**Background**

A consumer toy brand sells radio-controlled aircraft to people who fly in gardens, yards and halls. They have no runway, and many have only flown small drones. The brand wants a radio-controlled fixed-wing aircraft that takes off and lands vertically, with the look of a science-fiction fighter. A contract toy moulder will build it.

**Goals**

- Take off, hover and land vertically; fly on its wing; change between the two in the air, both ways.
- Steady itself in hover, so that a beginner can hold it.
- Rating: 7.4 V, 53 W in hover, 0.12 h (about 7 minutes) of hover on one charge.
- The owner changes the battery without tools.
- A 1 m drop onto grass costs no more than a propeller.

**Constraints**

- 30,000 aircraft a year.
- Fits a space 360 mm wide, 400 mm long and 90 mm high, ready to fly.
- Flying mass below 250 g, the limit of the lightest drone class.
- Starts from a floor, paving or a launch mat. Standing ready for take-off, all spinning parts are at least 8 mm above the ground.
- Dry weather, 0 to 35 °C.
- Uses the brand's battery: 7.4 V, 1,000 mAh, 60 x 30 x 15 mm, 49 g, with an XT30 plug rated at 15 A continuous.
- Works with the brand's 2.4 GHz handset, and takes an outside receiver of 5 V or 3.3 V on a three-pole plug of 1.25 mm pitch.
- The moulder's tools have room for one side slide each.
- No soldering on the assembly line.

**Design reasoning**

**Three rotors, two of them tilting**

I aim for 180 g, which weighs 1.77 N. The battery holds 7.4 Wh, and 53 W for 0.12 h uses 6.4 Wh of it.

A tail-sitter needs no tilting parts. But at the brief's limits it stands 400 mm tall on feet at most 90 mm apart in depth, with its centre of mass some 220 mm up, so it falls over at about 12°. Four fixed lift rotors and a pusher are simple too, but five motors of 9.1 g weigh 46 g. Three motors and two tilt servos of 2.7 g weigh 33 g, and the front pair works in both kinds of flight. I take two tilting rotors ahead of the wing and a fixed one in the tail.

The front rotors stand at y = 136.5 mm from the nose, 88 mm each side, and the rear one at y = 291. With the centre of mass near y = 157, the rear rotor carries 1.77 x 20.5 / 154.5 = 0.23 N and each front one 0.77 N. Thrust differences give roll and pitch. Opposite tilt gives yaw: at 15° it makes 2 x 0.77 x sin 15° x 0.088 = 0.035 N m, against at most 0.008 N m of torque from the rear motor.

The neutral point on the wing is estimated at y = 165, so the centre of mass must stay ahead of it. That puts the battery in the nose, from y = 58 to 118. Each 10 mm that it moves aft shifts the balance by 10 x 49 / 180 = 2.7 mm, a third of the margin.

**Propellers and power**

The propellers are 76 mm across with three blades. Ideal hover power goes as one over the diameter: at 64 mm the front pair's 46 W would become 55 W, over the rating by itself. Each front rotor has to make 0.85 N, because its wash presses on the pod. I expect that to take 4.4 A, against 5.5 A continuous for a 1504 motor. At its 6.5 A limit I expect 1.3 N, half as much again. The rear one should make 0.75 N at 4 A, three times its need. These figures await a thrust stand.

The rear motor hangs under its seat, with its propeller below the ring. Its nut is the lowest spinning part, 10 mm above the floor. Foam keels under the tail booms reach 2 mm lower than the nut. The aircraft stands on a nose skid and a leg under each pod, with about 40 mm from the centre of mass to the nearest edge of that triangle.

**A foam body with a few stiff parts**

Moulded plastic skins would look crisp. But some 300 cm² of wing with two skins of 0.8 mm weighs 2 x 300 x 0.08 x 1.05 = 50 g. All the foam together should weigh about 18 g in expanded polypropylene (EPP), which also springs back after a knock. At this volume it is steam-moulded. Upper body, wing and foreplane are one piece, parted in the wing's chord plane, and its grooves open downward with 2° of draft. The foreplane is there for the look.

A carbon tube of 2.5 by 1.5 mm runs under the wing from pod to pod. With 1.3 N at each pod its middle sees at most 1.3 x 88 = 114 N mm, or 86 MPa, which is low for pultruded carbon, as that bears over 1,000 MPa.

The plastic parts are injection moulded, mostly with 1° of draft. ABS at about 1 mm serves for the tray, the guards and most of the catch. Nylon with 0.8 mm walls makes the pods and the motor boxes' lids, and glass-filled nylon the boxes themselves, the rear ring and the spine.

**Turning the front rotors**

A servo fixed in the pod could turn the motor through a rod. Over 105° of travel, equal arms work at ±52.5°, where the lever falls to 0.61 of its length, and two rod ends add play. Instead the servo lies inside the tilting motor box, and the pod clamps its arm, so the servo turns itself. On the other side a 2 mm steel pin, clamped in the pod, runs in a 2.1 mm bore. The bore is whole, in the box alone, and takes that tool's one slide.

The thrust line crosses the tilt axis, so the servo mainly holds weight: about 18 g at no more than 15 mm, or 2.6 N mm. It is rated at 20 N mm and peaks at 50. At 600°/s the quarter turn takes 0.15 s. The servo's neck has 0.15 mm of room in the pod's wall and lands there in a knock.

Each pod grips a tongue of the wing 31.5 mm long. Full thrust makes 1.3 x 76 = 99 N mm about its middle, which would be about 0.03 MPa at the edge of a full seat 21 mm wide. But the shells are hollow there and bear mainly on their 0.8 mm rims. On the two side rims alone it is 6 x 99 / (1.6 x 31.5²) = 0.37 MPa, more than light EPP bears, so both shells need more ribs across the tongue.

**Elevons and canopy**

Each elevon is 24 mm deep and hangs on a web of its own foam, 0.6 mm thick and 1.6 mm wide. A pinned hinge would need more pieces. At 15 m/s the full air pressure of 135 Pa on 12.6 cm² at half its depth gives 2 N mm. The servo's rated 10 N mm, through a 10 mm arm and an 11 mm horn, gives 11. A servo throw of 28° moves the elevon 25°.

The canopy hooks in at the nose and snaps under a spring bolt behind. The spring pushes with 2 N shut and 4 N when the tab has been drawn its 4 mm. The canopy then lifts off aft and up, by hand.

**Boards, wires and air**

A tray on a ledge in the body carries the battery in a trough, the flight board above on silicone grommets, and the motor board below. The plugs of the battery, servos, lights and outside receivers are all under the canopy. The battery feeds a 15 A fuse, three motor drives and a 5 V converter. Switching off the handset stops the motors, as the firmware cuts them on a lost signal. Pulling the battery's plug is a stop too, but it lies between the front propellers, so it is for when they stand still. Air enters through the belly under the motor board and leaves at the rear ring.

Every lead arrives with its plug on. The pod's wires lie in a groove under the wing and hang in a free loop to the motor box, so they only bend as it tilts.

**Assembly and service**

Lights, tray and flight board go in first, then the catch, motor board, spar, rear ring with its motor, and spine. Elevons and their linkages follow, then the pods, closed round motor boxes that are already complete. With the leads plugged in, the battery and its strap go in, then the belly on two screws, the fins, the propellers and the canopy. Later, two screws open the belly to reach the motor plugs, and four open a pod.

**Check against the brief**

- Vertical and winged flight, the change both ways, steady hover: to be tested in the air, with starts from floor, paving and mat.
- Space: met; 320 x 349 x 75 mm.
- Mass: 180 g is the aim, against 250 g; to be confirmed on the scales.
- 7.4 V: met. 53 W: to be measured without the propeller guards asked for below, missed with them. 0.12 h: to be tested, as even without them it leaves only 1 Wh in the battery.
- Battery change without tools: met; catch, strap and plug open by hand.
- 8 mm under spinning parts: met, 10 mm at the rear nut.
- 1 m drop: to be tested; it brings 1.8 J.
- Dry weather, 0 to 35 °C: to be tested, cold at the battery and warm at the motor board.
- Brand's battery: met, with 1.2 mm of room at its sides for an oversize one. Its 15 A plug: 53 / 7.4 = 7.2 A in hover, but about 15 A with all motors at their limits; to be measured, and the limits lowered if it is more.
- Handset: to be tested. Outside receivers: met, one socket for each voltage.
- One slide per tool: met; only the motor box needs one.
- No line soldering: met.
- 30,000 a year: the moulded parts suit it; line time is not costed.

Some weak spots remain, and I won't release the aircraft with those that can cut someone. Tilted fully forward, the front propellers reach 38 mm below an axis that is 33 mm up, so they may go there only in the air. A landing in winged flight would strike them. The motor board stops them if they are blocked. The flight board must tilt them forward only when its barometer and inertial sensor show a hover, and back up before a landing, but that firmware is still to be written; how surely it tells a hover from a hand has to be tested. The rear ring lies above its propeller and does not enclose it, and the front ones have no guard at all. Each front propeller needs a hoop on its motor box, and the ring's wall must reach down past the rear blades; the added grams take hover over 53 W and shift the balance, so as many have to be saved elsewhere and the balance worked out anew. The ring's wall alone, 11 mm deeper and 1 mm thick, adds 3.8 g and moves the centre of mass 2.8 mm aft, a third of the margin. And as the motor box enters its pod from below, the hoop has to be a piece of its own that goes on afterwards, from above. The model still lacks the hoops, the deeper ring wall, the pods' added ribs, the weight savings and the new balance. The balance margin is only about 8 mm and leans on the gyro. The foam hinge's life is unproven, and has to be shown by cycling it before release.

design.py (build123d, millimetres) builds the pieces and their assembly, and ends with product, the parts list, where each made piece names the folder of its shop programs. Its other words: bodies: what moves as one, the first standing still; joins: how the copies of a body hold; joints: a tree, each at 0 in the pose drawn; after: joints that move first; loose: taken away before the rest moves; stops: copies that meet at the end of a range; loops: pins that close a linkage; springs: their two ends; cables: drawn only; order: each copy with the way it comes from, and how far; show: about six seconds of the product at work; in_place: wound, tied or threaded where it sits; limbs: a latch, tab or flap that bends as part of its piece; yearly: how many are made in a year; spec: the ratings, loads, sizes and flows of such a product; turn: leaves its place by turning; aside: pushed off its place meanwhile; drives: what moves each axis; balances: it walks, flies, swims or balances. Part 1 of 3:

FILE: design.py
"""QIDI-570 tilt-rotor VTOL aircraft: X to the left wing tip, Y aft from the nose, Z up.

Airframe, belly, canopy, ring, spine and tray are built about the wing's chord plane, pods and motor boxes about the tilt axis."""

from functools import cache
from math import atan2, copysign, cos, hypot, pi, radians, sin, tan, tanh

from build123d import *


WING_Z = 31  # chord plane above the floor
WALL, NYLON_WALL = 1.0, 0.8  # injection mouldings, and the light shells in nylon
DRAFT = 1.0
FOAM_DRAFT = 2.0
FIT = 0.1  # glue line, and room round a located piece
PLAY = 0.2  # running room between mouldings

# Fuselage: y, half width, top, keel, fullness above and below (2 is an ellipse)
HULL = [
    (0, 0.6, 0.6, -0.6, 2, 2), (1, 2.4, 2.2, -1.8, 2, 2), (4, 4.8, 4.6, -3.2, 2, 2), (10, 7.2, 7.6, -4.8, 2, 2),
    (20, 10.5, 11, -7, 1.9, 2), (35, 15.5, 15.5, -10.5, 1.8, 2), (50, 19.5, 20, -14.5, 1.8, 2.1), (70, 23.5, 25, -19.5, 1.9, 2.2),
    (95, 28, 29.5, -23, 2.1, 2.3), (125, 31.5, 32, -25, 2.4, 2.4), (155, 33, 33, -25, 2.6, 2.5), (190, 32, 31.5, -22.5, 2.7, 2.5),
    (225, 29, 28, -17.5, 2.7, 2.5), (264, 25.5, 23, -11, 2.7, 2.5)]
SEAM_Z = -1.5  # face between airframe and belly
BELLY_Y = 30
BELLY = [
    (24, 12, 8, -8, 2, 2), (35, 15, 8, -10.5, 2, 2), (50, 18.5, 8, -15.5, 2.2, 2.2), (68, 21.5, 8, -20, 2.5, 2.5), (90, 23, 8, -20.5, 2.5, 2.5), (115, 25, 8, -20, 2.5, 2.5),
    (150, 27.5, 8, -19.5, 2.5, 2.5), (190, 28.5, 8, -18, 2.5, 2.5), (225, 27.5, 8, -15.5, 2.5, 2.5), (264, 24.5, 8, -10.5, 2.5, 2.5)]
BELLY_ROOM = [
    (49, 4, 3, -5, 2, 2), (51.5, 13, 5, -11, 2.2, 2.2), (57, 16.6, 5, -14.3, 2.4, 2.4), (68, 18.3, 5, -16.8, 2.5, 2.5), (90, 19.8, 5, -17.3, 2.5, 2.5), (115, 21.8, 5, -16.8, 2.5, 2.5),
    (150, 24.3, 5, -16.3, 2.5, 2.5), (190, 25.3, 5, -14.8, 2.5, 2.5), (225, 24.3, 5, -12.3, 2.5, 2.5), (241.5, 22.6, 5, -10.1, 2.5, 2.5), (245.5, 15, 5, -8, 2.5, 2.5)]
PEG_AT, PEG_D, PEG_H = (9.5, 44), 4, 3  # two pegs locate the belly's nose
BELLY_SCREW_Y, POST_HOLE = (108, 237), 4.4  # two screws hold it to posts of the tray and the ring
WASHER, WASHER_SEAT = (2, 8, 1), -11.6  # bore, outside and thickness; under the rear screw
INLET_Y, INLET = 134, (8, 20)  # cooling air for the motor board
WELL = [(14, 70), (17.7, 82), (17.7, 184)]  # opening under the canopy
WELL_MOUTH = [(7, 50, 5), (17, 76, 40), (24.5, 110, 60), (28.2, 150, 60), (22, 183, 5)]  # wider above the ledge that bears the tray
LEDGE_Z = 3
BAY_Y, BAY_ROOF, BAY_MOUTH = (178.5, 235, 245), 23, 31  # room under the rear deck; it is open so wide under the ring's flange
OUTLET_W, OUTLET_Z = 8, 21.5  # way for cooling air and the rear motor's wires
BAY = [[(26, -3), (25.4, 17, 5), (20.5, BAY_ROOF, 3)], [(23.6, -3), (23, 13.5, 5), (13, BAY_ROOF, 3)], [(23, -3), (22.4, 12.5, 5), (12.5, OUTLET_Z, 3)]]  # its sections

# Wing: x, leading edge, trailing edge, height of the chord, half thickness of the edges, bulge, camber
WING = [
    (18, 103, 322, 0, 1.5, 3, 3.1), (42, 130, 318, 0, 1.5, 3, 3), (59, 149, 310, 0, 1.5, 2.8, 2.6), (80, 173, 294, 0, 1.5, 2.2, 1.8),
    (95, 190, 286, 0, 1.5, 1.8, 1.4), (107, 203, 288, 0, 1.5, 1.5, 1.1), (120, 218, 294.5, 0, 1.5, 1.3, 0.8), (133, 232.5, 301, 1, 1.6, 0.9, 0.5),
    (143, 244, 306, 4.3, 1.7, 0.7, 0.3), (152, 255, 311, 9, 1.8, 0.5, 0.1), (160, 265, 315, 13.8, 1.8, 0.3, 0)]
FOREPLANE = [(3, 7), (9, 14.5, 8), (18, 20, 20), (87, 52, 2), (87, 75.5, 2), (61, 62, 1), (31, 81, 1), (44, 139, 3)]  # with strut and strake
WINDOW = [(9, 36, 1), (46, 55, 1), (9, 78, 1)]
FOREPLANE_T = 3.2
TIP_BODY_AT, TIP_BODY_L, TIP_BODY_D = (88, 62.5), 35, 8
BOOM_X = 49.5
BOOM = [(262, 2, 2, -2, 2, 2), (272, 5, 5, -4, 2.3, 2.3), (286, 6.5, 7, -5.5, 2.6, 2.6), (305, 6.5, 7.2, -6, 2.6, 2.6), (329, 6.4, 7, -6.5, 2.6, 2.6),
        (335.5, 5.4, 5.6, -5.5, 2.4, 2.4), (338.5, 2.8, 3, -3, 2, 2)]
DIMPLES, DIMPLE_D, DIMPLE_Z = [(46.7, 331), (49.3, 333)], 1.4, 5.2  # on each boom, behind its fin
KEEL = [(296, 322, 5, -4), (310, 318, 3.2, -23)]  # front, rear, thickness and height; under each boom it keeps the rear rotor off the ground
SPAR_Y, SPAR_D, SPAR_BORE, SPAR_L = 210, 2.5, 1.5, 190
SPAR_Z = SEAM_Z + SPAR_D / 2
GROOVE_W, GROOVE_Z = {"pod": 6.6, "servo": 5.4}, 0.2  # wire grooves under the wing
POD_GROOVE_Y, SERVO_GROOVE_Y = 203, 222
LIGHT_AT, LIGHT = (72, SERVO_GROOVE_Y), (22, 7, 0.8)

# Canopy and its catch
SILL_Z = 13.5
SILL = [(135, SILL_Z), (155, 14.8), (171, 18.5), (183, 24.5), (191, 32), (195, 37)]  # y, z of the seam as it rises to the rear
CANOPY_Y, CANOPY_NOSE_R, CANOPY_NOSE_ANGLE = 35, 7, 32
CANOPY_WAY = 55  # it slides off aft and up at this angle
CANOPY_ROOM = [(56, 4, 14.5, -3, 2, 2), (60, 14.5, 18.8, -6, 1.9, 2), (72, 20.4, 22, -9, 1.9, 2), (95, 24.7, 26.2, -9, 2.1, 2), (125, 28.2, 28.8, -9, 2.4, 2),
               (152, 29.6, 29.8, -9, 2.6, 2), (166, 28, 29.5, -9, 2.6, 2), (174, 19, 28.4, -6, 2.4, 2)]
TONGUE_W, TONGUE_Y, TONGUE_T = 6, (36.2, 44), 6
LIP_Y, LIP_T, LIP_H, LIP_LEAD = (119, 135), 4.5, 3.5, 20  # a lip on each side enters the well, so that the canopy can't slide sideways off its catch
LUG_W, LUG_Y, LUG_Z = 14, (169, 173.7), 17  # the striker is glued to its back
STRIKER_W, STRIKER_TOP, STRIKER_RAMP = 10, 28, 3
GRIP = [(71.5, 25.3), (80.5, 35.4, 5), (85.5, 35.8, 1.8), (86, 32.6, 2), (80.6, 29, 1.2), (82.3, 27.5)]  # side view of the swept grip on the canopy
GRIP_T, GRIP_TANG, GRIP_TANG_Z = 2.2, (74, 80), 23.4
TAB_Y, TAB_W, TAB_SEAT_Z, TAB_RIM_Z, TAB_TOP = (206, 223), 20, 26.8, 27.3, (30.6, 28.9)
TAB_RIDGE = (15, 3.6, 1.6)  # width, length and height of the ridge that the finger pushes
STEM_Y, STEM_T, STEM_KEY = (208.5, 214.6), 1.4, 2.6  # front edge and screw of the tab's stem
CATCH_TRAVEL, CATCH_GRIP, CATCH_BEVEL = 4, 2.4, 30  # the canopy is free after the grip; degrees from upright
BOLT_Y, BOLT_W, BOLT_T, BOLT_WEB, BOLT_LAND = (175.3, 221), 5.4, 3.2, 1.2, 0.5
BOLT_Z = BAY_ROOF - WALL - PLAY - BOLT_T
GUIDE_Y, GUIDE_HALF, GUIDE_EARS, GUIDE_EAR_W = 178.8, 7.5, (191.5, 230), 5
GUIDE_PEGS, GUIDE_PEG = [(5.7, GUIDE_EARS[0]), (-5.7, GUIDE_EARS[1])], (2, 1.8)  # they locate it in the bay's roof
SPRING_D, SPRING_WIRE, SPRING_L, SPRING_FREE = 3.2, 0.35, 10.5, 14.5  # 2 N shut, 4 N open

# Fins: span, leading edge, trailing edge, then as for the wing
FIN = [(0, 283, 327, 0, 1.6, 1.1, 0), (43, 323, 348, 0, 1.6, 0.5, 0)]
FIN_ROOT, FIN_CANT = (49.5, 6), 33  # x, z; degrees from upright
TENON_Y, TENON_T, TENON_L = (297, 316), 3.1, 5
GUARD_W, GUARD_CAP = 3, (7, 5)  # strip along the trailing edge; cap's length and height
GUARD_Z = -1.2  # the strip lies in a rebate of the fin's outer face
RUDDER_LINE, RUDDER_FOOT = (8, 6.5), 6  # panel line ahead of the trailing edge at its foot and its top, and the span at which it turns aft

# Elevons: u along the hinge and outboard, v aft
HINGE_AT, HINGE_SWEEP = (59, 284.5, 2.9), 26
ELEVON_X, ELEVON_CHORD, ELEVON_SLIT = (59.5, 106.5), 24, 1.3
WEB_W, WEB_T = 1.6, 0.6  # the hinge is a web of the foam itself
ROOT_V, ROOT_LAP_V = 4.6, 5.8  # ahead of the web a root strip is lapped under the wing and glued, not moulded with it
SERVO_THROW, ELEVON_THROW = 28, 27
HINGE_SLOT_U, HINGE_SLOT = 26, (18, 3)
HORN_U, HORN_T, HORN_R = 2, 1.2, 11
HORN_PEG_V, HORN_PEG, HORN_SEAT = 9, 3.6, -4.7
ROD_D, ROD_RUN, ROD_BEND_R = 0.8, 36, 1.6
ELEVON_SERVO_Z, ELEVON_ARM, DRIVER_WAY = -2.5, 10, 12  # a channel leads to the arm's screw

# Pods, about the tilt axis
POD_X, TILT_Y, TILT_Z = 88, 136.5, 2
POD_TOP, POD_BOTTOM = (7.4, -0.035), (-6, -0.012)  # height on the axis, and slope
POD_HALF, POD_END = 10.5, 92
PRONG_Y, PRONG_IN, PRONG_OUT, CROTCH_Y, SHOULDER_Y = -10.5, 12.9, 17.3, 16.2, 26
CHEEK_OUT, CHEEK_Y, CHEEK_Z = 19.3, 9, (-5.2, 5.8)
JAW_Y, JAW_Z = 60.5, (-4.5, 2.2)  # the shells grip a tongue of the wing
VENT_Y, VENT_PITCH, VENTS, VENT_HALF, VENT_W, VENT_SWEEP = 35.5, 4.3, 11, 4, 1.7, 2.6
LEG = [(48.5, 68.5, 3.3), (58.5, 64.5, 2)]  # front, rear and thickness at the root and at the foot
LEG_RIB_Y, LEG_RIB_PITCH, LEG_RIBS, LEG_RIB_TOP = 49.5, 4.5, 5, -3.4  # across the floor above the leg
CHEEK_SCREW, CHEEK_BOSS_D = (16.1, 5.9, -2), 5  # one beside each pivot
POD_SCREWS = [CHEEK_SCREW, (-CHEEK_SCREW[0], *CHEEK_SCREW[1:]), (5, 21, -2), (0, 86, -5.7)]  # x, y, z of the head's seat
SPIGOT = 0.8  # the front screws' bosses enter their partners, which locates the halves
CLAMP_X, BITE = (15.9, 17), 0.05  # a rib in each cheek clamps the pivot pin or the servo's arm; its seats are smaller by the bite
PIN_D, PIN_L, PIN_X = 2, 8, -18.2  # ISO 2338 dowel
POD_WINDOW = (-8.2, 1.2, 19, 23.6)  # the wires enter the floor here, plugs and all
TILT_RANGE = (-15, 90)

# Motor box, about the tilt axis
BOX_HALF, BOX_Y, BOX_TOP, BOX_BROW, BOX_BOTTOM = 12.6, (-15.6, 13.4), 5.15, 3.4, -6
MOUND_R, MOTOR_Z = (11.5, 8.8), 7
SEAT_T = 1.2
BOX_SCREWS, BOX_SCREW_Z = [(-6, -9.4), (6, -9.4)], -4.5
PIN_BORE, PIN_BOSS_D, PIN_BOSS_X = 2.1, 4.4, -9.1  # the bearing on the pin is whole, and lies in the box alone
MOTOR_LEAD_X = -6.6
SEAT_WINDOW, LID_WINDOW = (-7.7, 3, -2.3, 2.3), (-9, -4.4, -2.6, 6.8)  # the motor's plug passes both

# Rear ring and spine
RING_Y, RING_R, RING_OUT, RING_Z = 291, 40, 45, 4
RING_CORNER = (43, 30)
RING_LIP_Y, RING_LIP = (276, 320), (1.1, 3)  # thickness and depth; along each boom a lip under the flange is the ring's glue face
TAIL_R = 41.4  # the fuselage ends round the ring, and a collar on the ring caps it
HUB_R, HUB_Z = 9.5, 14
STRUT_W, STRUT_T = 2.6, 3
SKIRT_R, SKIRT_Z, SKIRT_GAP = 8.2, 11.7, 4.4  # stiffens the motor's seat; the wires leave through its gap
RING_TONGUE_W = 7  # it reaches through the air outlet and carries the belly's rear post
SPINE = [(12.8, 248), (8.4, 283.5, 8), (10.4, 292, 9), (7, 299.5, 8), (6.2, 328.5, 5.5)]
SPINE_TOP = [(240, 21.5), (252, 21.5, 20), (284, 18.3, 60), (332, 17.4)]
SPINE_RIB_X, SPINE_RIB_Y = (-2.6, 0, 2.6), (289, 308, 324)  # under its free tail; they run out from the second to the third y

# Tray, boards and battery
BATTERY_Y, BATTERY_Z, BATTERY = 88, -7, (30, 60, 15)  # so far forward, the centre of mass lies ahead of the neutral point at y = 165
BATTERY_ROOM, BATTERY_TIP = 1.2, 18  # room all round for a pack over size; it is tipped by this angle to slide its nose under the sill
STRAP_Y, STRAP_W, STRAP_T = 99, 10, 0.6
CRADLE_Y = (85, BATTERY_Y + BATTERY[1] / 2 + 1.6)  # the tray's trough; its floor reaches on under the battery's nose
CRADLE_NOSE = (6, 68)
TRAY_HALF, TRAY_END, TRAY_OPEN = 21.5, 182, 17.2  # rails, and the room between them
TRAY_BEAMS, BEAM_HALF = [(CRADLE_Y[1], 137), (173, 178.5)], 26.2  # they locate the tray between the well's walls
BOARD_T = 0.8
POWER_Y, POWER_SCREW_X = 125, 8.6  # the battery's socket stands between two screws, and between two ribs
RIB_Y, RIB_T, RIB_H = (CRADLE_Y[1] + 0.25, POWER_Y + 4.9), 1.1, 3.5
MOTOR_BOARD_Y, MOTOR_BOARD_Z, MOTOR_BOARD = 158, -3.8, (36, 74)
MOTOR_BOARD_HOLES = [(hand * x, y) for x, y in ((POWER_SCREW_X, POWER_Y - MOTOR_BOARD_Y), (15, 22)) for hand in (-1, 1)]
FLIGHT_BOARD_Y, FLIGHT_BOARD_Z, FLIGHT_BOARD, FLIGHT_BOARD_HOLES = 155, 7.9, (30, 48), [(x, y) for y in (-20.6, 20.6) for x in (-11.6, 11.6)]
GROMMET_D, GROMMET_NECK, GROMMET_LIP = 4.6, 3.2, 0.9  # four of silicone keep the rotors' vibration from the inertial sensor
MOTOR_SOCKET_X, LINK_SOCKET_AT = {"left": 12, "rear": 0, "right": -12}, (-14.8, 126)  # along the motor board's rear edge, and at its front corner
SOCKET_X, SOCKET_Y = 12, {"tilt": 147.5, "light": 156, "elevon": 164.5}  # along the flight board's sides, all in reach under the canopy
RECEIVER_AT, LINK_Y = (5.8, 133.5), 139  # at its front edge

# Nose skid; its plate also bears the belly's front screw
SKID_Y, SKID_R, SKID_T, SKID_SEAT, SKID_PLATE_T = 95, 6.5, 3, -20, 1.5
SKID_PEGS, SKID_PEG_D = (-5, 2), 2
BELLY_POSTS = list(zip(BELLY_SCREW_Y, (SKID_SEAT, WASHER_SEAT)))

# Propeller: radius, chord, blade angle, thickness, sweep, droop
BLADE = [(3.6, 6.5, 42, 1.7, 0, 0), (8, 9.5, 41, 1.3, 0, 0), (14, 12.5, 37, 1.1, 0, 0), (20, 13, 31, 1, 0, 0), (27, 12, 25, 0.9, 0.2, 0), (33, 10.5, 21, 0.85, 0.6, 0.1),
         (36.3, 9, 19, 0.8, 1.1, 0.5), (37.7, 6.5, 18, 0.8, 1.6, 0.9)]
PROP_HUB_D, PROP_HUB_H = 9.6, 8
REAR_BLADE = 90  # degrees from +X at which a rear blade stands

# Bought units
BELL_D, BELL_Z, CAP_Z, SEAT_Z = 18, (3, 8.6), 11, 18  # 1504 outrunner
STATOR_D, STACK, BASE_T, TUBE_D = 15, 4, 2.4, 5.6
MOTOR_PCD, SHAFT_D, STUD_D, STUD_L = 12, 1.5, 3, 14
SHANK_D, SHANK_L = 4, 7  # two flats, as far apart as the stud is thick, drive the propeller
MOTOR_BEARING = (4, 2)  # 681X: outside and width
CAP_BOSS_D, CAP_BOSS_Z = 2.2, BELL_Z[1] + 0.05  # it bears on the inner ring when the propeller pushes, as the rear one does
NUT_D, NUT_FLATS, NUT_H = 7, 6, 9
NUT_THREAD, NUT_BORE = 5.2, 6.6  # the thread's last 1.5 is the nylon insert; the stud passes right through it
SERVO_L, SERVO_W, SERVO_H, SERVO_NECK_D = 16.2, 8.2, 17, 4.4  # 2 g class
SERVO_LUGS, SERVO_LUG_Z = 21, (3.5, 4.5)  # over both lugs, and their faces below the case's top
SPLINE_D, SPLINE_Z = 3, (3, 5.4)
ARM_HUB_D, ARM_T, ARM_TIP_D = 5.2, 1.2, 3
TILT_ARM = 6.5
SIGNAL, PHASE = (1.25, 3.2, 4.2), (2.5, 4.6, 7)  # pitch, width and depth of the sockets
PLUG_GRIP, PLUG_PRESS = 1.2, 0.02
XT30, XT30_H, XT30_PITCH = (10.2, 5.2), (8, 5.7), 5  # AMASS XT30; the square end is plus
SCREW_D, SCREW_HEAD = 1.7, (3.2, 1.4)
PILOT_D, CLEAR_D, COUNTERBORE_D, BOSS_D = 1.35, 1.9, 3.6, 3.8
M16_CLEAR = 1.8


# ---------------------------------------------------------------- sketches and lofts

def both(half):
    """The corners of an outline that is symmetric about x = 0."""
    return [*half, *[(-p[0], *p[1:]) for p in reversed(half) if p[0]]]


def outline(corners, grow=0):
    """A face through corners (x, y) or (x, y, radius), grown all round."""
    with BuildSketch() as sketch:
        Polygon(*[p[:2] for p in corners], align=None)
        for x, y, radius in (p for p in corners if len(p) > 2):
            fillet(sketch.vertices().sort_by_distance((x, y, 0))[0], radius)
    return grown(sketch.face(), grow)


def grown(face, by):
    face = Face(face.outer_wire().offset_2d(by, kind=Kind.INTERSECTION)) if by else face
    return face if face.normal_at().Z > 0 else -face


def oblong(x0, x1, y0, y1, radius=0):
    return outline([(x, y, radius) if radius else (x, y) for x, y in ((x0, y0), (x1, y0), (x1, y1), (x0, y1))])


def prism(face, z0, z1, draft=DRAFT):
    """The face at z0, drawn to z1; it narrows by the draft, or widens if that is negative."""
    solid = Solid.extrude(Pos(0, 0, z0) * face, (0, 0, z1 - z0))
    walls = [wall for wall in solid.faces() if abs(wall.normal_at().Z) < 0.5]
    return solid.draft(walls, Plane((0, 0, z0), z_dir=(0, 0, z1 - z0)), draft) if draft else solid


def post(x, y, d, z0, z1, draft=DRAFT):
    """A drafted pin or hole, d across at z0."""
    height, base = abs(z1 - z0), Plane((x, y, z0), z_dir=(0, 0, z1 - z0))
    return Solid.make_cone(d / 2, d / 2 - height * tan(radians(draft)), height, base) if draft else Solid.make_cylinder(d / 2, height, base)


def axle(d, x0, x1):
    """A round seat or boss on the x axis."""
    return Solid.make_cylinder(d / 2, abs(x1 - x0), Plane((x0, 0, 0), z_dir=(x1 - x0, 0, 0)))


def pilot(x, y, z0, z1):
    """A hole for a thread-forming screw, with its lead-in at z0."""
    return post(x, y, PILOT_D, z0, z1, 0.5).fuse(post(x, y, PILOT_D + 0.5, z0, z0 + copysign(0.4, z1 - z0), 45))


def opening(face, waist=0, reach=12):
    """A way through the foam that widens up and down from its waist."""
    return prism(face, waist, waist + reach, -FOAM_DRAFT).fuse(prism(face, waist, waist - reach, -FOAM_DRAFT))


def across(face, half):
    """A side view (y, z), drawn out to both sides."""
    return Solid.extrude(Plane.YZ.offset(-half) * face, (2 * half, 0, 0))


def even(rows, count):
    """Rows at even steps, on curves that pass through the given ones and never overshoot them."""
    steps = [hypot(b[0] - a[0], 2 * max(abs(v - u) for u, v in zip(a[1:4], b[1:4]))) for a, b in zip(rows, rows[1:])]
    rates = [[(v - u) / h for u, v in zip(a, b)] for a, b, h in zip(rows, rows[1:], steps)]
    slopes = [rates[0], *([2 * p * q / (p + q) if p * q > 0 else 0 for p, q in zip(a, b)] for a, b in zip(rates, rates[1:])), rates[-1]]
    out = []
    for i in range(count):
        s, k = i * sum(steps) / (count - 1), 0
        while k < len(steps) - 1 and s > steps[k]:
            s, k = s - steps[k], k + 1
        t, h = s / steps[k], steps[k]
        out.append([(1 + 2 * t) * (1 - t) ** 2 * a + t * (1 - t) ** 2 * h * p + t * t * (3 - 2 * t) * b + t * t * (t - 1) * h * q
                    for a, b, p, q in zip(rows[k], rows[k + 1], slopes[k], slopes[k + 1])])
    return out


def frame_section(y, half, top, keel, full_top, full_keel):
    points = []
    for k in range(20):
        across_, up = sin(k * pi / 10), -cos(k * pi / 10)
        full = (full_top + full_keel) / 2 + (full_top - full_keel) / 2 * up
        reach = (abs(across_) ** full + abs(up) ** full) ** (-1 / full)
        points.append((half * reach * across_, y, (top if up > 0 else -keel) * reach * up))
    return Wire([Edge.make_spline(points, periodic=True, parameters=list(range(21)))])


def body(rows, count):
    """A smooth body along Y through rows like those of the fuselage."""
    return Solid.make_loft([frame_section(*row) for row in even(rows, count)])


def foil_section(x, front, rear, z, edge, bulge, camber):
    chord, spots = rear - edge - front, [k / 7 for k in range(-7, 8)]
    points = [(x, front + chord * u * u, z + edge * tanh(6 * u) + (2.6 * bulge * u + 4 * camber * u * u) * (1 - u * u)) for u in spots]
    return Wire([Edge.make_spline(points, parameters=spots), Edge.make_three_point_arc(points[-1], (x, rear - 0.2 * edge, z), points[0])])


def foil(rows, count):
    """An aerofoil along X through rows like those of the wing."""
    return Solid.make_loft([foil_section(*row) for row in even(rows, count)])


def pair(*shapes):
    return [*shapes, *(shape.mirror(Plane.YZ) for shape in shapes)]


# ---------------------------------------------------------------- places

HINGE_PLACE = Pos(*HINGE_AT) * Rot(0, 0, -HINGE_SWEEP)
FIN_PLACE = Pos(FIN_ROOT[0], 0, FIN_ROOT[1]) * Rot(0, FIN_CANT - 90, 0)
SERVO_U = HORN_U + SPLINE_Z[1] - ARM_T / 2  # the servo's arm swings in the horn's plane


# ---------------------------------------------------------------- foam

@cache
def hull():
    return body(HULL, 44)


def ring_plan():
    """The ring's flange: round in front, with a corner at each tail boom."""
    x, y = RING_CORNER
    side, rear = (atan2(y, x) + way * atan2((x * x + y * y - RING_OUT ** 2) ** 0.5, RING_OUT) for way in (-1, 1))
    on = lambda angle, hand=1: (hand * RING_OUT * cos(angle), RING_Y + RING_OUT * sin(angle))
    with BuildSketch() as plan:
        with BuildLine():
            ThreePointArc(on(side, -1), on(-pi / 2), on(side))
            ThreePointArc(on(rear), on(pi / 2), on(rear, -1))
            for hand in (1, -1):
                Polyline(on(side, hand), (hand * x, RING_Y + y), on(rear, hand))
        make_face()
    return grown(plan.face(), 0)


def pod_plan(front, grow=0):
    """The pod's tail from y = front to its round end."""
    return outline(both([(POD_HALF, front), (POD_HALF, POD_END, POD_HALF - 1)]), grow)


def hatch(gap=0):
    """All that lies above the canopy's sill, less a gap at its nose."""
    apex = CANOPY_Y + CANOPY_NOSE_R - CANOPY_NOSE_R / sin(radians(CANOPY_NOSE_ANGLE))
    plan = outline(both([(0, apex, CANOPY_NOSE_R), (45, apex + 45 / tan(radians(CANOPY_NOSE_ANGLE))), (45, 200)]), -gap)
    with BuildPart() as room:
        with BuildSketch(Plane.YZ):
            with BuildLine():
                Spline(*SILL, tangents=[(1, 0), (0.5, 0.85)])
                Polyline(SILL[-1], (20, SILL[-1][1]), (20, SILL_Z), SILL[0])
            make_face()
        extrude(amount=40, both=True)
        add(prism(plan, 0, 45, 0), mode=Mode.INTERSECT)
    return room.part


def below_seam(gap=0):
    return across(outline([(BELLY_Y + gap, SEAM_Z), (270, SEAM_Z), (270, -40), (BELLY_Y + gap - 1, -40)]), 40)


def belly_seat():
    edge = [(half + 0.5, y) for y, half, *_ in HULL if y >= 20]
    with BuildPart() as seat:
        with BuildSketch():
            with BuildLine():
                for hand in (1, -1):
                    Spline(*[(hand * x, y) for x, y in edge])
                for x, y in (edge[0], edge[-1]):
                    Line((-x, y), (x, y))
            make_face()
        extrude(amount=45, both=True)
        add(below_seam(), mode=Mode.INTERSECT)
    return seat.part


def bay(grow=0):
    sections = [Plane.XZ.offset(-y) * outline(both(section), grow) for y, section in zip((*BAY_Y[:-1], BAY_Y[-1] + grow), BAY)]
    return Solid.make_loft([section.outer_wire() for section in sections], ruled=True)


BATTERY_NOSE, BATTERY_TOP = BATTERY_Y - BATTERY[1] / 2, BATTERY_Z + BATTERY[2]


def nose_pocket():
    """Soft room for the battery's nose; its roof under the sill rises the way the battery is tipped."""
    half, back, roof = BATTERY[0] / 2 + BATTERY_ROOM, WELL[1][1], BATTERY_TOP + BATTERY_ROOM
    view = outline([(BATTERY_NOSE - 3, -3), (BATTERY_NOSE - 3, roof), (BATTERY_NOSE, roof), (back + 1, roof + (back + 1 - BATTERY_NOSE) * tan(radians(BATTERY_TIP))), (back + 1, -3)])
    return prism(oblong(PLAY - half, half - PLAY, BATTERY_NOSE - BATTERY_ROOM + 2 * PLAY, back, 1.5), SILL_Z + 1, -3, -FOAM_DRAFT) & across(view, 20)


def blade(sections):
    """An upright blade through sections (front, rear, thickness, z), rounded at its foot."""
    with BuildPart() as leg:
        for front, rear, thick, z in sections:
            with BuildSketch(Plane.XY.offset(z)):
                with Locations((0, (front + rear) / 2)):
                    SlotOverall(rear - front, thick, rotation=90)
        loft()
        fillet(leg.faces().sort_by(Axis.Z)[0].edges(), sections[-1][2] / 4)
    return leg.part


def tenon(room=0):
    """The fin's root block; it stands upright in the tail boom."""
    x, half = FIN_ROOT[0], TENON_T / 2 + room
    block = prism(oblong(x - half, x + half, TENON_Y[0] - room, TENON_Y[1] + room, 1), FIN_ROOT[1] - TENON_L - room, FIN_ROOT[1] + 4, -FOAM_DRAFT)
    return block if room else (FIN_PLACE.inverse() * block) & Solid.make_box(10, 60, 20, Plane((-10, FIN[0][1], -10)))


def elevon_plan(grow=0, ahead=0):
    """From a line so far ahead of the hinge to the trailing edge."""
    x, y, slope = HINGE_AT[0], HINGE_AT[1] - ahead / cos(radians(HINGE_SWEEP)), tan(radians(HINGE_SWEEP))
    x0, x1 = ELEVON_X[0] - grow, ELEVON_X[1] + grow
    return outline([(x0, y - (x0 - x) * slope), (x1, y - (x1 - x) * slope), (x1, HINGE_AT[1] + 45), (x0, HINGE_AT[1] + 45)])


def left_wing():
    """Wing panel and tail boom, with their seats."""
    pod_z = [TILT_Z + z for z in JAW_Z]
    on_pod, on_hinge = Pos(POD_X, TILT_Y), Pos(*HINGE_AT[:2]) * Rot(0, 0, -HINGE_SWEEP)
    front, rear, ear = -ROD_RUN - SERVO_L + SERVO_W / 2, -ROD_RUN + SERVO_W / 2, (SERVO_LUGS - SERVO_L) / 2 + PLAY
    with BuildPart() as wing:
        add(foil(WING, 24))
        add([Pos(BOOM_X, 0) * body(BOOM, 20), Pos(BOOM_X, 0) * blade(KEEL)])
        add([post(x, y, DIMPLE_D, DIMPLE_Z, 9, -10) for x, y in DIMPLES], mode=Mode.SUBTRACT)
        # tongue that the pod's shells grip, and their seats
        add(on_pod * prism(pod_plan(JAW_Y - 1, 0.6), *pod_z, 0))
        add(on_pod * opening(oblong(-POD_HALF - FIT, POD_HALF + FIT, 10, JAW_Y + FIT)), mode=Mode.SUBTRACT)
        add([on_pod * prism(pod_plan(20, FIT), z, z + way, -FOAM_DRAFT) for z, way in zip(pod_z, (-6, 6))], mode=Mode.SUBTRACT)
        add(on_pod * post(*POD_SCREWS[-1][:2], BOSS_D + 0.7, 6, -6, FOAM_DRAFT / 2), mode=Mode.SUBTRACT)
        # elevon's cut-out, and the rebate for its root strip
        add(opening(elevon_plan(ELEVON_SLIT, ROOT_V + FIT), GROOVE_Z), mode=Mode.SUBTRACT)
        add(prism(elevon_plan(ELEVON_SLIT, ROOT_LAP_V + FIT), GROOVE_Z, GROOVE_Z - 12, -FOAM_DRAFT), mode=Mode.SUBTRACT)
        # pocket for the elevon servo with its lugs and its arm, and the channel to the arm's screw
        pocket = outline([(SERVO_U + SERVO_H, front), (SERVO_U + SERVO_H, rear), (HORN_U - 3, rear), (HORN_U - 3, rear - SERVO_W), (SERVO_U, rear - SERVO_W), (SERVO_U, front)], FIT / 2)
        lugs = oblong(SERVO_U + SERVO_LUG_Z[0] - 0.5, SERVO_U + SERVO_LUG_Z[1] + 0.5, front - ear, rear + ear)
        add([on_hinge * prism(face, ELEVON_SERVO_Z + SERVO_W / 2, -9, -FOAM_DRAFT) for face in (pocket, lugs)], mode=Mode.SUBTRACT)
        add(on_hinge * prism(oblong(HORN_U - DRIVER_WAY, HORN_U, -ROD_RUN - 2.5, -ROD_RUN + 2.5, 1), GROOVE_Z, -9, -FOAM_DRAFT), mode=Mode.SUBTRACT)
        # recess for the light
        add(Pos(*LIGHT_AT) * prism(grown(oblong(-LIGHT[0] / 2, LIGHT[0] / 2, -LIGHT[1] / 2, LIGHT[1] / 2, 1), FIT), GROOVE_Z + LIGHT[2], -9, -FOAM_DRAFT), mode=Mode.SUBTRACT)
        # flat and socket for the fin
        add(FIN_PLACE * Solid.make_box(10, 56, 13.5, Plane((0, FIN[0][1] - 1, -7.5))), mode=Mode.SUBTRACT)
        add(tenon(FIT / 2), mode=Mode.SUBTRACT)
        add(opening(grown(ring_plan(), FIT / 2), RING_Z - WALL), mode=Mode.SUBTRACT)
    return wing.part


def foreplane():
    with BuildPart() as plane:
        with BuildSketch():
            add(outline(both(FOREPLANE)))
            add(pair(outline(WINDOW)), mode=Mode.SUBTRACT)
        extrude(amount=FOREPLANE_T / 2, both=True)
        faces = plane.faces().filter_by(Plane.XY)
        fillet([edge for face in faces for edge in face.edges()], FOREPLANE_T / 2 - 0.3)
        with BuildSketch(Plane.YZ):
            Ellipse(TIP_BODY_L / 2 + 0.2, TIP_BODY_D / 2)
            Rectangle(TIP_BODY_L, TIP_BODY_D, align=(Align.CENTER, Align.MAX), mode=Mode.INTERSECT)
        add(pair(Pos(*TIP_BODY_AT) * revolve(axis=Axis.Y, mode=Mode.PRIVATE)))
    return plane.part


def wire_grooves():
    """Under the left wing: from the pod, and from the elevon servo and the light, to the bay."""
    wide, half, jaw, inner = GROOVE_W["pod"] / 2, GROOVE_W["servo"] / 2, TILT_Y + JAW_Y, SOCKET_X + 8
    pod = outline([(inner, POD_GROOVE_Y - wide), (POD_X - 5, POD_GROOVE_Y - wide, 1.5), (POD_X - 5, jaw - 2), (POD_X + 4, jaw - 2),
                   (POD_X + 4, POD_GROOVE_Y + wide, 5), (inner, POD_GROOVE_Y + wide)])
    servo = outline([(inner, SERVO_GROOVE_Y - half), (LIGHT_AT[0] - 8, SERVO_GROOVE_Y - half), (LIGHT_AT[0] - 8, SERVO_GROOVE_Y + half),
                     (56, SERVO_GROOVE_Y + half, 1), (61, 235), (56.5, 237), (50.5, SERVO_GROOVE_Y + half, 3), (inner, SERVO_GROOVE_Y + half)])
    return [prism(face, GROOVE_Z, -9, -FOAM_DRAFT) for face in (pod, servo)]


def tab_plan(longer=0):
    return outline(both([(TAB_W / 2, TAB_Y[0], 1.5), (TAB_W / 2, TAB_Y[1] + longer, 6)]))


def key_plan(grow=0):
    """The foot of the tab's stem, which enters the bolt."""
    return grown(oblong(-STEM_T / 2, STEM_T / 2, STEM_Y[0], STEM_Y[0] + STEM_KEY), grow)


STEM_STOPS = (STEM_Y[0], STEM_Y[1] + BOSS_D / 2 + CATCH_TRAVEL)


@cache
def make_airframe():
    """Upper fuselage, wing and foreplane in one moulding of EPP."""
    with BuildPart() as airframe:
        add(hull())
        add(post(0, RING_Y, 2 * TAIL_R - 0.3, -20, 30, -0.3), mode=Mode.SUBTRACT)
        add(foreplane())
        add(pair(left_wing()))
        add(belly_seat(), mode=Mode.SUBTRACT)
        add(prism(grown(ring_plan(), FIT), RING_Z, SEAM_Z - 1, -1) & Solid.make_box(60, 40, 20, Plane((-30, 235, -10))), mode=Mode.SUBTRACT)
        # canopy's seat, the well and the battery's pocket under it, and the slot for its tongue
        add(hatch(), mode=Mode.SUBTRACT)
        add([prism(outline(both(WELL)), LEDGE_Z, -3, -FOAM_DRAFT), prism(outline(both(WELL_MOUTH)), LEDGE_Z, 30, -FOAM_DRAFT)], mode=Mode.SUBTRACT)
        add(nose_pocket(), mode=Mode.SUBTRACT)
        toe, back = TONGUE_Y[0] - FIT - (TONGUE_T + 0.7) / tan(radians(CANOPY_WAY)), BATTERY_NOSE
        slot = outline([(TONGUE_Y[0] - FIT, SILL_Z), (toe, SILL_Z - TONGUE_T - 0.7), (toe - 0.3, -3), (back, -3), (back, SILL_Z)])
        add(across(slot, 5) & prism(oblong(-TONGUE_W / 2 - FIT, TONGUE_W / 2 + FIT, 20, 70), SILL_Z, -3, -FOAM_DRAFT), mode=Mode.SUBTRACT)
        # bay and air outlet
        add(bay(), mode=Mode.SUBTRACT)
        for half, top in ((OUTLET_W / 2, OUTLET_Z), (BAY_MOUTH / 2, RING_Z)):
            add(prism(oblong(-half, half, BAY_Y[-1] - 3, RING_Y - RING_R + 1), top, -3, -FOAM_DRAFT), mode=Mode.SUBTRACT)
        # seat of the catch's tab, slot for its stem, and sockets for its guide's pegs
        add(prism(grown(tab_plan(CATCH_TRAVEL), 2 * PLAY), TAB_SEAT_Z, 34, -FOAM_DRAFT), mode=Mode.SUBTRACT)
        add(prism(grown(oblong(-BOSS_D / 2, BOSS_D / 2, *STEM_STOPS, 1), 2 * PLAY), BAY_ROOF - 1, 30, -FOAM_DRAFT), mode=Mode.SUBTRACT)
        add([post(x, y, GUIDE_PEG[0] + PLAY, BAY_ROOF - 1, BAY_ROOF + GUIDE_PEG[1] + PLAY, FOAM_DRAFT) for x, y in GUIDE_PEGS], mode=Mode.SUBTRACT)
        # grooves for the spar and the wires, sockets for the belly's pegs
        add(prism(oblong(-SPAR_L / 2 - 0.5, SPAR_L / 2 + 0.5, SPAR_Y - SPAR_D / 2, SPAR_Y + SPAR_D / 2), SPAR_Z + SPAR_D / 2, -9, -FOAM_DRAFT), mode=Mode.SUBTRACT)
        add(pair(*wire_grooves()), mode=Mode.SUBTRACT)
        add(pair(post(*PEG_AT, PEG_D + 0.45, SEAM_Z - 1, SEAM_Z + PEG_H + 0.3, 5)), mode=Mode.SUBTRACT)
    return airframe.part


@cache
def make_belly():
    """Lower fuselage shell."""
    with BuildPart() as belly:
        add(body(BELLY, 24))
        add(below_seam(FIT), mode=Mode.INTERSECT)
        add(post(0, RING_Y, 2 * TAIL_R, 0, -20, -FOAM_DRAFT), mode=Mode.SUBTRACT)
        add(body(BELLY_ROOM, 26), mode=Mode.SUBTRACT)
        add(pair(post(*PEG_AT, PEG_D, SEAM_Z, SEAM_Z + PEG_H, 5)))
        add(prism(oblong(-INLET[0] / 2, INLET[0] / 2, INLET_Y - INLET[1] / 2, INLET_Y + INLET[1] / 2, 3), -28, -10, -FOAM_DRAFT), mode=Mode.SUBTRACT)
        # pad, flat and sockets for the nose skid
        add(prism(grown(skid_plate(), 3), SKID_SEAT + 2, SKID_SEAT + 3.8, 20))
        add(prism(grown(skid_plate(), FIT), SKID_SEAT, -30, -FOAM_DRAFT), mode=Mode.SUBTRACT)
        add([post(0, SKID_Y + y, SKID_PEG_D + 0.2, SKID_SEAT - 1, SKID_SEAT + 6) for y in SKID_PEGS], mode=Mode.SUBTRACT)
        # pad and recess for the rear screw's washer, and holes for the two posts
        add(post(0, BELLY_SCREW_Y[1], WASHER[1] + 8, WASHER_SEAT - 0.6, WASHER_SEAT + 3.2, 20))
        add(post(0, BELLY_SCREW_Y[1], WASHER[1] + PLAY, WASHER_SEAT, -20, -FOAM_DRAFT), mode=Mode.SUBTRACT)
        add([post(0, y, POST_HOLE, seat - 0.1, -8, -FOAM_DRAFT) for y, seat in BELLY_POSTS], mode=Mode.SUBTRACT)
    return belly.part


def striker_room():
    half, roof = STRIKER_W / 2 + FIT, BAY_ROOF + 2 * PLAY
    slot = prism(oblong(-half, half, LUG_Y[1], LUG_Y[1] + WALL + FIT), STRIKER_TOP, LUG_Z - 1, -0.5)
    return slot.fuse(prism(oblong(-LUG_W / 2, LUG_W / 2, LUG_Y[1] + 0.5, GUIDE_Y + 8), roof, LUG_Z - 1, -FOAM_DRAFT))


def lip_plan(wider=0):
    """The canopy's left lip lies along the wall of the well, whose draft is its play."""
    (x0, y0, _), (x1, y1, _) = WELL_MOUTH[2:4]
    edge = [(x0 + (x1 - x0) * (y - y0) / (y1 - y0), y) for y in LIP_Y]
    return outline([*[(x + wider, y) for x, y in edge], *[(x - LIP_T, y) for x, y in reversed(edge)]])


@cache
def make_canopy():
    with BuildPart() as canopy:
        add(hull())
        add(hatch(PLAY), mode=Mode.INTERSECT)
        # the room, and the two lips on their pads
        add(body(CANOPY_ROOM, 20).cut(*pair(prism(lip_plan(LIP_T), SILL_Z, 30, -FOAM_DRAFT))), mode=Mode.SUBTRACT)
        add(pair(prism(lip_plan(), SILL_Z, SILL_Z - LIP_H, LIP_LEAD)))
        # the tongue hooks under the nose deck; it slopes the way the canopy slides off
        run, toe = 1 / tan(radians(CANOPY_WAY)), SILL_Z - TONGUE_T
        tongue = outline([(TONGUE_Y[0], SILL_Z), (TONGUE_Y[0] - TONGUE_T * run, toe, 0.8), (TONGUE_Y[1] - TONGUE_T, toe), (TONGUE_Y[1], SILL_Z)])
        add(across(tongue, 5) & prism(oblong(-TONGUE_W / 2, TONGUE_W / 2, 20, 70), SILL_Z, toe - 1, FOAM_DRAFT))
        # lug with the striker's slot and room for the bolt, and slot for the grip's tang
        add(prism(oblong(-LUG_W / 2, LUG_W / 2, LUG_Y[0], LUG_Y[1] + 1), STRIKER_TOP + 2, LUG_Z))
        add(striker_room(), mode=Mode.SUBTRACT)
        add(prism(oblong(-GRIP_T / 2, GRIP_T / 2, *GRIP_TANG), GRIP_TANG_Z - 3, 30, -0.5), mode=Mode.SUBTRACT)
    return canopy.part


def guard_plan(grow=0):
    """In the fin's plane: the strip along its trailing edge, and the cap on its tip."""
    (_, _, root, *_), (span, _, tip, *_) = FIN
    edge = lambda x: root + (tip - root) * x / span
    low = span - GUARD_CAP[1]
    strip = outline([(2, edge(2) - GUARD_W), (low + 1, edge(low + 1) - GUARD_W), (low + 1, edge(low + 1) + 0.4), (2, edge(2) + 0.4)], grow)
    cap = outline([(low, tip - GUARD_CAP[0] + 1), (span + 0.2, tip - GUARD_CAP[0] + 1), (span + 0.2, tip + 1.2, 2), (low, edge(low) + 1)], grow)
    return strip, cap


@cache
def make_left_fin():
    (_, _, root, *_), (span, _, tip, *_) = FIN
    on = lambda x, ahead: (x, root + (tip - root) * x / span - ahead)
    (low, high), top = RUDDER_LINE, span - GUARD_CAP[1] + 1
    line = [on(RUDDER_FOOT, -1), on(RUDDER_FOOT, low), on(top, high), on(top, high - 1.1), on(RUDDER_FOOT + 1, low - 1.1), on(RUDDER_FOOT + 1, -1)]
    strip, cap = guard_plan(FIT / 2)
    with BuildPart() as fin:
        add(foil(FIN, 2))
        fillet(fin.faces().sort_by(Axis.X)[-1].edges(), 0.6)
        add(tenon())
        add(prism(outline(line), 1.4, 4, -10), mode=Mode.SUBTRACT)
        add([prism(strip, GUARD_Z, -4, 0), prism(cap, -4, 4, 0)], mode=Mode.SUBTRACT)
    return fin.part


def make_right_fin():
    with BuildPart() as fin:
        add(make_left_fin())
        mirror(about=Plane.YZ, mode=Mode.REPLACE)
    return fin.part


@cache
def make_left_elevon():
    """About its hinge line: root strip, web and flap; the flap's nose is bevelled so that it can swing down."""
    top, mid, gap = WEB_T / 2, -HINGE_AT[2], WEB_W / 2
    lap, under = mid + GROOVE_Z - FIT / 2, mid + SEAM_Z
    root = outline([(-gap, top), (-gap - 0.2, under), (-ROOT_LAP_V, under), (-ROOT_LAP_V + FIT, lap), (-ROOT_V, lap), (-ROOT_V + FIT, top)])
    flap = outline([(-2 * gap, top), (-2 * gap, -top), (gap, -top), (gap + 2.8, mid - 2.4, 1), (ELEVON_CHORD, mid - 1.5, 1.3), (ELEVON_CHORD, mid + 1.5, 1.3), (5.5, top)])
    with BuildPart() as elevon:
        for section, wider in ((root, ELEVON_SLIT - FIT), (flap, 0)):
            add(across(section, 70) & (HINGE_PLACE.inverse() * prism(elevon_plan(wider, ROOT_LAP_V + 2), 4, -4, 0.5)))
        # the slot that softens the hinge
        add(prism(oblong(HINGE_SLOT_U - HINGE_SLOT[0] / 2, HINGE_SLOT_U + HINGE_SLOT[0] / 2, -gap - 0.2, HINGE_SLOT[1] - gap, 0.8), -8, 1, -1), mode=Mode.SUBTRACT)
        # flat and slot for the horn
        add(prism(oblong(HORN_U - 3, HORN_U + 3, 1, HORN_PEG_V + 5), HORN_SEAT, -9, -FOAM_DRAFT), mode=Mode.SUBTRACT)
        add(prism(oblong(HORN_U - HORN_T / 2, HORN_U + HORN_T / 2, HORN_PEG_V - HORN_PEG / 2, HORN_PEG_V + HORN_PEG / 2), 1, -8, -1), mode=Mode.SUBTRACT)
    return elevon.part


def make_right_elevon():
    with BuildPart() as elevon:
        add(make_left_elevon())
        mirror(about=Plane.YZ, mode=Mode.REPLACE)
    return elevon.part


# ---------------------------------------------------------------- injection mouldings

def upper_edges(solid, side):
    """The edges where a half shell's side walls meet its crown."""
    walls = [face for face in solid.faces() if abs(face.normal_at().Z) < 0.05]
    crown = [face for face in solid.faces() if face.normal_at().Z * side > 0.05]
    return [edge for face in crown for edge in face.edges() if any(edge.is_same(other) for wall in walls for other in wall.edges())]


def crowned(plan, view, side, radius):
    """Half a body: the plan drawn up (side 1) or down (-1) to the side view, with a rounded edge."""
    solid = (prism(plan, 0, 10 * side) & across(view, 25)).solid()
    return solid.fillet(radius, upper_edges(solid, side)) if radius > 0 else solid


def pod_z(line, y):
    return line[0] + line[1] * y

def pod_half(side, wall=0):
    """The outside of the upper or lower half of a pod, or with a wall the room in it."""
    front, end, (low, high) = PRONG_Y - 1, POD_END + 2, CHEEK_Z
    on = lambda line, y, *radius: (y, pod_z(line, y), *radius)
    view = outline([(front, -0.8), (front, 4), on(POD_TOP, front + 4, 2.5), on(POD_TOP, end), on(POD_BOTTOM, end), on(POD_BOTTOM, front + 6, 3)], -wall)
    cheek_view = outline([(front, -0.3), (front, 2.6), (front + 3.6, high, 2.5), (CHEEK_Y + 2, high), (CHEEK_Y + 2, low), (front + 5.8, low, 3)], -wall)
    fork = outline(both([(PRONG_IN, CROTCH_Y, 0.6), (PRONG_IN, PRONG_Y, 1.3), (PRONG_OUT, PRONG_Y, 1.3), (PRONG_OUT, CROTCH_Y + 1, 3), (POD_HALF - 3, SHOULDER_Y + 4, 1.5)]), -wall)
    cheek = grown(oblong(PRONG_IN + 0.3, CHEEK_OUT, PRONG_Y + 0.3, CHEEK_Y, 2), -wall)
    with BuildPart() as half:
        add(crowned(fork, view, side, NYLON_WALL - wall))
        add(crowned(pod_plan(CROTCH_Y + 1.5, -wall), view, side, 2.6 - wall))
        add(pair(crowned(cheek, cheek_view, side, 1.5 - wall)))
    return half.part


def pivot_seats():
    """Through the prongs' inner walls: the pin's seat, and room round the servo's neck, which lands there in a knock."""
    return [axle(PIN_D - BITE, -PRONG_IN + 1, -CLAMP_X[1] - 0.5), axle(SERVO_NECK_D + 0.3, PRONG_IN - 1, PRONG_IN + 1.5)]


def pod_shell(side):
    """What both shells have: walls, the ribs that clamp the pin and the whole of the servo's arm, and the jaw."""
    with BuildPart() as shell:
        add(pod_half(side))
        rib = prism(oblong(*CLAMP_X, PRONG_Y, CHEEK_SCREW[1]), side * 8, -side, 0.5)
        add(pod_half(side, NYLON_WALL).cut(*pair(rib)), mode=Mode.SUBTRACT)
        add(pivot_seats(), mode=Mode.SUBTRACT)
        with BuildSketch(Plane.YZ.offset(CLAMP_X[0] - 0.5)):
            Circle((ARM_HUB_D - BITE) / 2)
            with Locations((-TILT_ARM / 2 - PLAY, 0)):
                SlotCenterToCenter(TILT_ARM + PLAY, ARM_TIP_D - BITE)
        extrude(amount=CLAMP_X[1] - CLAMP_X[0] + 0.7, mode=Mode.SUBTRACT)
        add(across(outline([(JAW_Y - 0.3, 0), (JAW_Y, JAW_Z[1]), (POD_END + 5, JAW_Z[1]), (POD_END + 5, JAW_Z[0]), (JAW_Y, JAW_Z[0])]), 15), mode=Mode.SUBTRACT)
    return shell.part


def wire_window(corners, z):
    """A way for wires through a floor at z; it flares downward, so that they meet no edge."""
    return prism(oblong(*corners, 0.5), z + FIT, z - 2, -15)


def screw_well(x, y, seat, outside, socket):
    """A lower shell's boss, and its holes: a well for the head, and a socket for the upper shell's boss."""
    top = seat + SEAT_T
    holes = [post(x, y, COUNTERBORE_D, seat, outside - 1, -DRAFT), post(x, y, CLEAR_D, seat, top + 1, -DRAFT)]
    return post(x, y, COUNTERBORE_D + 2, outside + WALL / 2, top + socket), holes + ([post(x, y, BOSS_D - FIT, top, top + 2, -12)] if socket else [])


def vents():
    chevron = outline(both([(0, 0), (VENT_HALF, VENT_SWEEP), (VENT_HALF, VENT_SWEEP + VENT_W), (0, VENT_W)]))
    return [Pos(0, VENT_Y + k * VENT_PITCH) * prism(chevron, pod_z(POD_TOP, VENT_Y + k * VENT_PITCH) - 1.6, 9, -DRAFT) for k in range(VENTS)]


@cache
def make_pod_top():
    with BuildPart() as top:
        add(pod_shell(1))
        add(pair(post(*CHEEK_SCREW[:2], CHEEK_BOSS_D, 0, 8, -0.5) & pod_half(1, WALL / 2)))
        for x, y, seat in POD_SCREWS:
            roof, foot = pod_z(POD_TOP, y) - NYLON_WALL, seat + SEAT_T
            add(post(x, y, BOSS_D, roof + 0.4 if y > CHEEK_Y else 5, foot))
            add(pilot(x, y, foot, roof - FIT if y > CHEEK_Y else seat + 7), mode=Mode.SUBTRACT)
        add(vents(), mode=Mode.SUBTRACT)
    return top.part


@cache
def make_pod_bottom():
    with BuildPart() as bottom:
        add(pod_shell(-1))
        add(blade([(*LEG[0], pod_z(POD_BOTTOM, LEG[0][0]) + 0.3), (*LEG[1], -WING_Z - TILT_Z)]))
        add(wire_window(POD_WINDOW, pod_z(POD_BOTTOM, POD_WINDOW[2]) + NYLON_WALL), mode=Mode.SUBTRACT)
        for y in (LEG_RIB_Y + k * LEG_RIB_PITCH for k in range(LEG_RIBS)):
            add(prism(oblong(-POD_HALF, POD_HALF, y - 0.55, y + 0.55), LEG_RIB_TOP if y < JAW_Y else JAW_Z[0], -8, -0.5) & pod_half(-1, WALL / 2))
        for x, y, seat in POD_SCREWS:
            boss, holes = screw_well(x, y, seat, pod_z(POD_BOTTOM, y), 0 if y > JAW_Y else SPIGOT)
            add(boss if y > CHEEK_Y else boss & pod_half(-1))
            add(holes, mode=Mode.SUBTRACT)
    return bottom.part


def box_half(side, wall=0):
    front, rear = BOX_Y
    plan = outline(both([(0, front - 0.6, 40), (BOX_HALF, front + 0.9, 5), (BOX_HALF, rear, 1.8)]), -wall)
    view = outline([(front - 2, BOX_BROW - 0.4), (-7, BOX_TOP, 20), (rear + 2, BOX_TOP), (rear + 2, BOX_BOTTOM), (front - 2, BOX_BOTTOM)], -wall)
    return crowned(plan, view, side, 1.2 - wall if not wall else 0)


SERVO_X = BOX_HALF - NYLON_WALL - 0.15  # the tilt servo's top is glued to the box's wall
SERVO_ROOM = 0.25  # round its other faces, for a case over size


def servo_seats(side):
    """Half the seat of the servo's neck, and the notch for its rear lug."""
    lug = oblong(SERVO_X - SERVO_LUG_Z[1] - SERVO_ROOM, SERVO_X - SERVO_LUG_Z[0] + SERVO_ROOM, BOX_Y[1] - 2, BOX_Y[1] + 1)
    return [axle(SERVO_NECK_D + FIT, BOX_HALF - 2, BOX_HALF + 1), prism(lug, side * (SERVO_W / 2 + SERVO_ROOM), -side, -DRAFT)]


def box_shell(side):
    """What box and lid both have: walls, and the seats and ribs round the servo."""
    inner = (BOX_TOP if side > 0 else BOX_BOTTOM) - side * NYLON_WALL / 2
    foot, back = SERVO_X - SERVO_H - SERVO_ROOM, BOX_Y[1] - NYLON_WALL / 2
    with BuildPart() as shell:
        add(box_half(side))
        add(box_half(side, NYLON_WALL), mode=Mode.SUBTRACT)
        add(servo_seats(side), mode=Mode.SUBTRACT)
        add(prism(oblong(foot - WALL, foot, LID_WINDOW[3] + 1.5, back), inner, side * 1, 0.5))
        if side < 0:
            add([prism(oblong(x, x + WALL, -SERVO_W / 2, back), inner, -SERVO_W / 2 - SERVO_ROOM, 0.5) for x in (foot + 4, SERVO_X - 7)])
    return shell.part


def pin_bore():
    """The pivot's bearing, with its lead-in."""
    mouth = Solid.make_cone(PIN_BORE / 2 + 0.4, PIN_BORE / 2, 0.4, Plane((-BOX_HALF - FIT, 0, 0), z_dir=(1, 0, 0)))
    return axle(PIN_BORE, PIN_X + PIN_L + 0.3, -2 * BOX_HALF).fuse(mouth)


def motor_holes(turn=0):
    return [(MOTOR_PCD / 2 * cos(radians(turn + 120 * k)), MOTOR_PCD / 2 * sin(radians(turn + 120 * k))) for k in range(3)]


@cache
def make_motor_box():
    """The tilting cradle: the motor stands on its mound, the tilt servo lies inside."""
    base, crest = MOUND_R
    with BuildPart() as box:
        add(box_shell(1))
        with BuildSketch(Plane.XZ):
            add(outline([(0, BOX_TOP - 1.5), (base, BOX_TOP - 1.5), (base, BOX_TOP - 0.6), (crest + 0.6, BOX_TOP + 0.3, 2), (crest, MOTOR_Z, 0.4), (0, MOTOR_Z)]))
        add(revolve(axis=Axis.Z, mode=Mode.PRIVATE) - box_half(1, NYLON_WALL))
        add(post(0, 0, 2 * crest - 1.6, BOX_TOP - 1.6, MOTOR_Z - SEAT_T, 3), mode=Mode.SUBTRACT)
        add([post(x, y, M16_CLEAR, MOTOR_Z - 2, MOTOR_Z + 1, -DRAFT) for x, y in motor_holes()], mode=Mode.SUBTRACT)
        add(prism(oblong(*SEAT_WINDOW, 1.5), MOTOR_Z - 2, MOTOR_Z + 1, -DRAFT), mode=Mode.SUBTRACT)
        add([axle(PIN_BOSS_D, -BOX_HALF, PIN_BOSS_X), prism(oblong(-BOX_HALF + 0.5, PIN_BOSS_X, -PIN_BOSS_D / 2, PIN_BOSS_D / 2), 0, BOX_TOP - 0.5, -DRAFT)])
        add(pin_bore(), mode=Mode.SUBTRACT)
        for x, y in BOX_SCREWS:
            add(post(x, y, BOSS_D, BOX_TOP - 0.9, BOX_SCREW_Z + SEAT_T))
            add(pilot(x, y, BOX_SCREW_Z + SEAT_T, BOX_TOP - 2), mode=Mode.SUBTRACT)
    return box.part


@cache
def make_box_lid():
    with BuildPart() as lid:
        add(box_shell(-1))
        add([axle(PIN_BOSS_D + PLAY, -BOX_HALF - 1, PIN_BOSS_X), wire_window(LID_WINDOW, BOX_BOTTOM + NYLON_WALL)], mode=Mode.SUBTRACT)
        for x, y in BOX_SCREWS:
            boss, holes = screw_well(x, y, BOX_SCREW_Z, BOX_BOTTOM, SPIGOT)
            add(boss)
            add(holes, mode=Mode.SUBTRACT)
    return lid.part


def blade_plane(radius, angle, sweep, droop):
    """Across a blade of the clockwise propeller: x runs from the leading to the trailing edge."""
    return Plane((radius, sweep, PROP_HUB_H / 2 - 0.1 - droop), x_dir=(0, cos(radians(angle)), -sin(radians(angle))), z_dir=(1, 0, 0))


def blade_section(radius, chord, angle, thick, sweep, droop):
    turns = [k * pi / 8 for k in range(16)]
    points = [(chord / 2 * cos(t), thick / 2 * sin(t) * (1 + 0.45 * cos(t) ** 2) * (1 - 0.15 * cos(t)) + 0.25 * thick * sin(t) ** 2, 0) for t in turns]
    return blade_plane(radius, angle, sweep, droop) * Wire([Edge.make_spline(points[12:] + points[:12], periodic=True, parameters=list(range(17)))])


def shank_section(grow=0):
    with BuildSketch() as section:
        Circle(SHANK_D / 2 + grow)
        Rectangle(2 * SHANK_D, STUD_D + 2 * grow, mode=Mode.INTERSECT)
    return section.face()


@cache
def make_clockwise_propeller():
    """3 x 3 inch, three blades; the bore has the shank's two flats, and a lead-in at each end."""
    hub, middle = PROP_HUB_D / 2, PROP_HUB_H / 2
    wing = Solid.make_loft([blade_section(*row) for row in even(BLADE, 12)])
    with BuildPart() as propeller:
        with BuildSketch(Plane.XZ):
            add(outline([(0, 0), (hub - 0.07, 0, 0.2), (hub, middle), (hub - 0.07, PROP_HUB_H, 0.2), (0, PROP_HUB_H)]))
        revolve(axis=Axis.Z)
        add([Rot(0, 0, 120 * k) * wing for k in range(3)])
        for end, way in ((0, -1), (PROP_HUB_H, 1)):
            add([prism(shank_section(FIT / 2), middle, end, -0.5), prism(shank_section(FIT / 2), end - way * 0.35, end, -45)], mode=Mode.SUBTRACT)
    return propeller.part


def make_anticlockwise_propeller():
    with BuildPart() as propeller:
        add(make_clockwise_propeller())
        mirror(about=Plane.YZ, mode=Mode.REPLACE)
    return propeller.part


STRUT_LINE = [(HUB_R - 1, HUB_Z + SEAT_T), (RING_R + 0.6, RING_Z - 0.2)]  # radius and height of the struts' backs


SPINE_Z = HUB_Z + SEAT_T
FLANGE_Z = RING_Z - WALL


def post_core(y, seat, top):
    """A belly post is hollow above its screw."""
    return post(0, y, 2, top, seat + 7, 0.5)


def collar():
    """The wall that caps the fuselage's end, open for the cooling air and under the spine."""
    with BuildPart() as wall:
        with BuildSketch(Plane.XZ.offset(-RING_Y)):
            add(outline([(RING_R + FIT, FLANGE_Z), (TAIL_R - FIT / 2, FLANGE_Z), (TAIL_R - 0.25, OUTLET_Z), (RING_R + 0.3, OUTLET_Z)]))
        revolve(axis=Axis((0, RING_Y, 0), (0, 0, 1)))
        add(hull(), mode=Mode.INTERSECT)
        add([prism(oblong(-half, half, BAY_Y[-1], RING_Y), z, 30, -DRAFT) for half, z in ((OUTLET_W / 2, 0), (SPINE[0][0], SPINE_Z - FIT))], mode=Mode.SUBTRACT)
    return wall.part
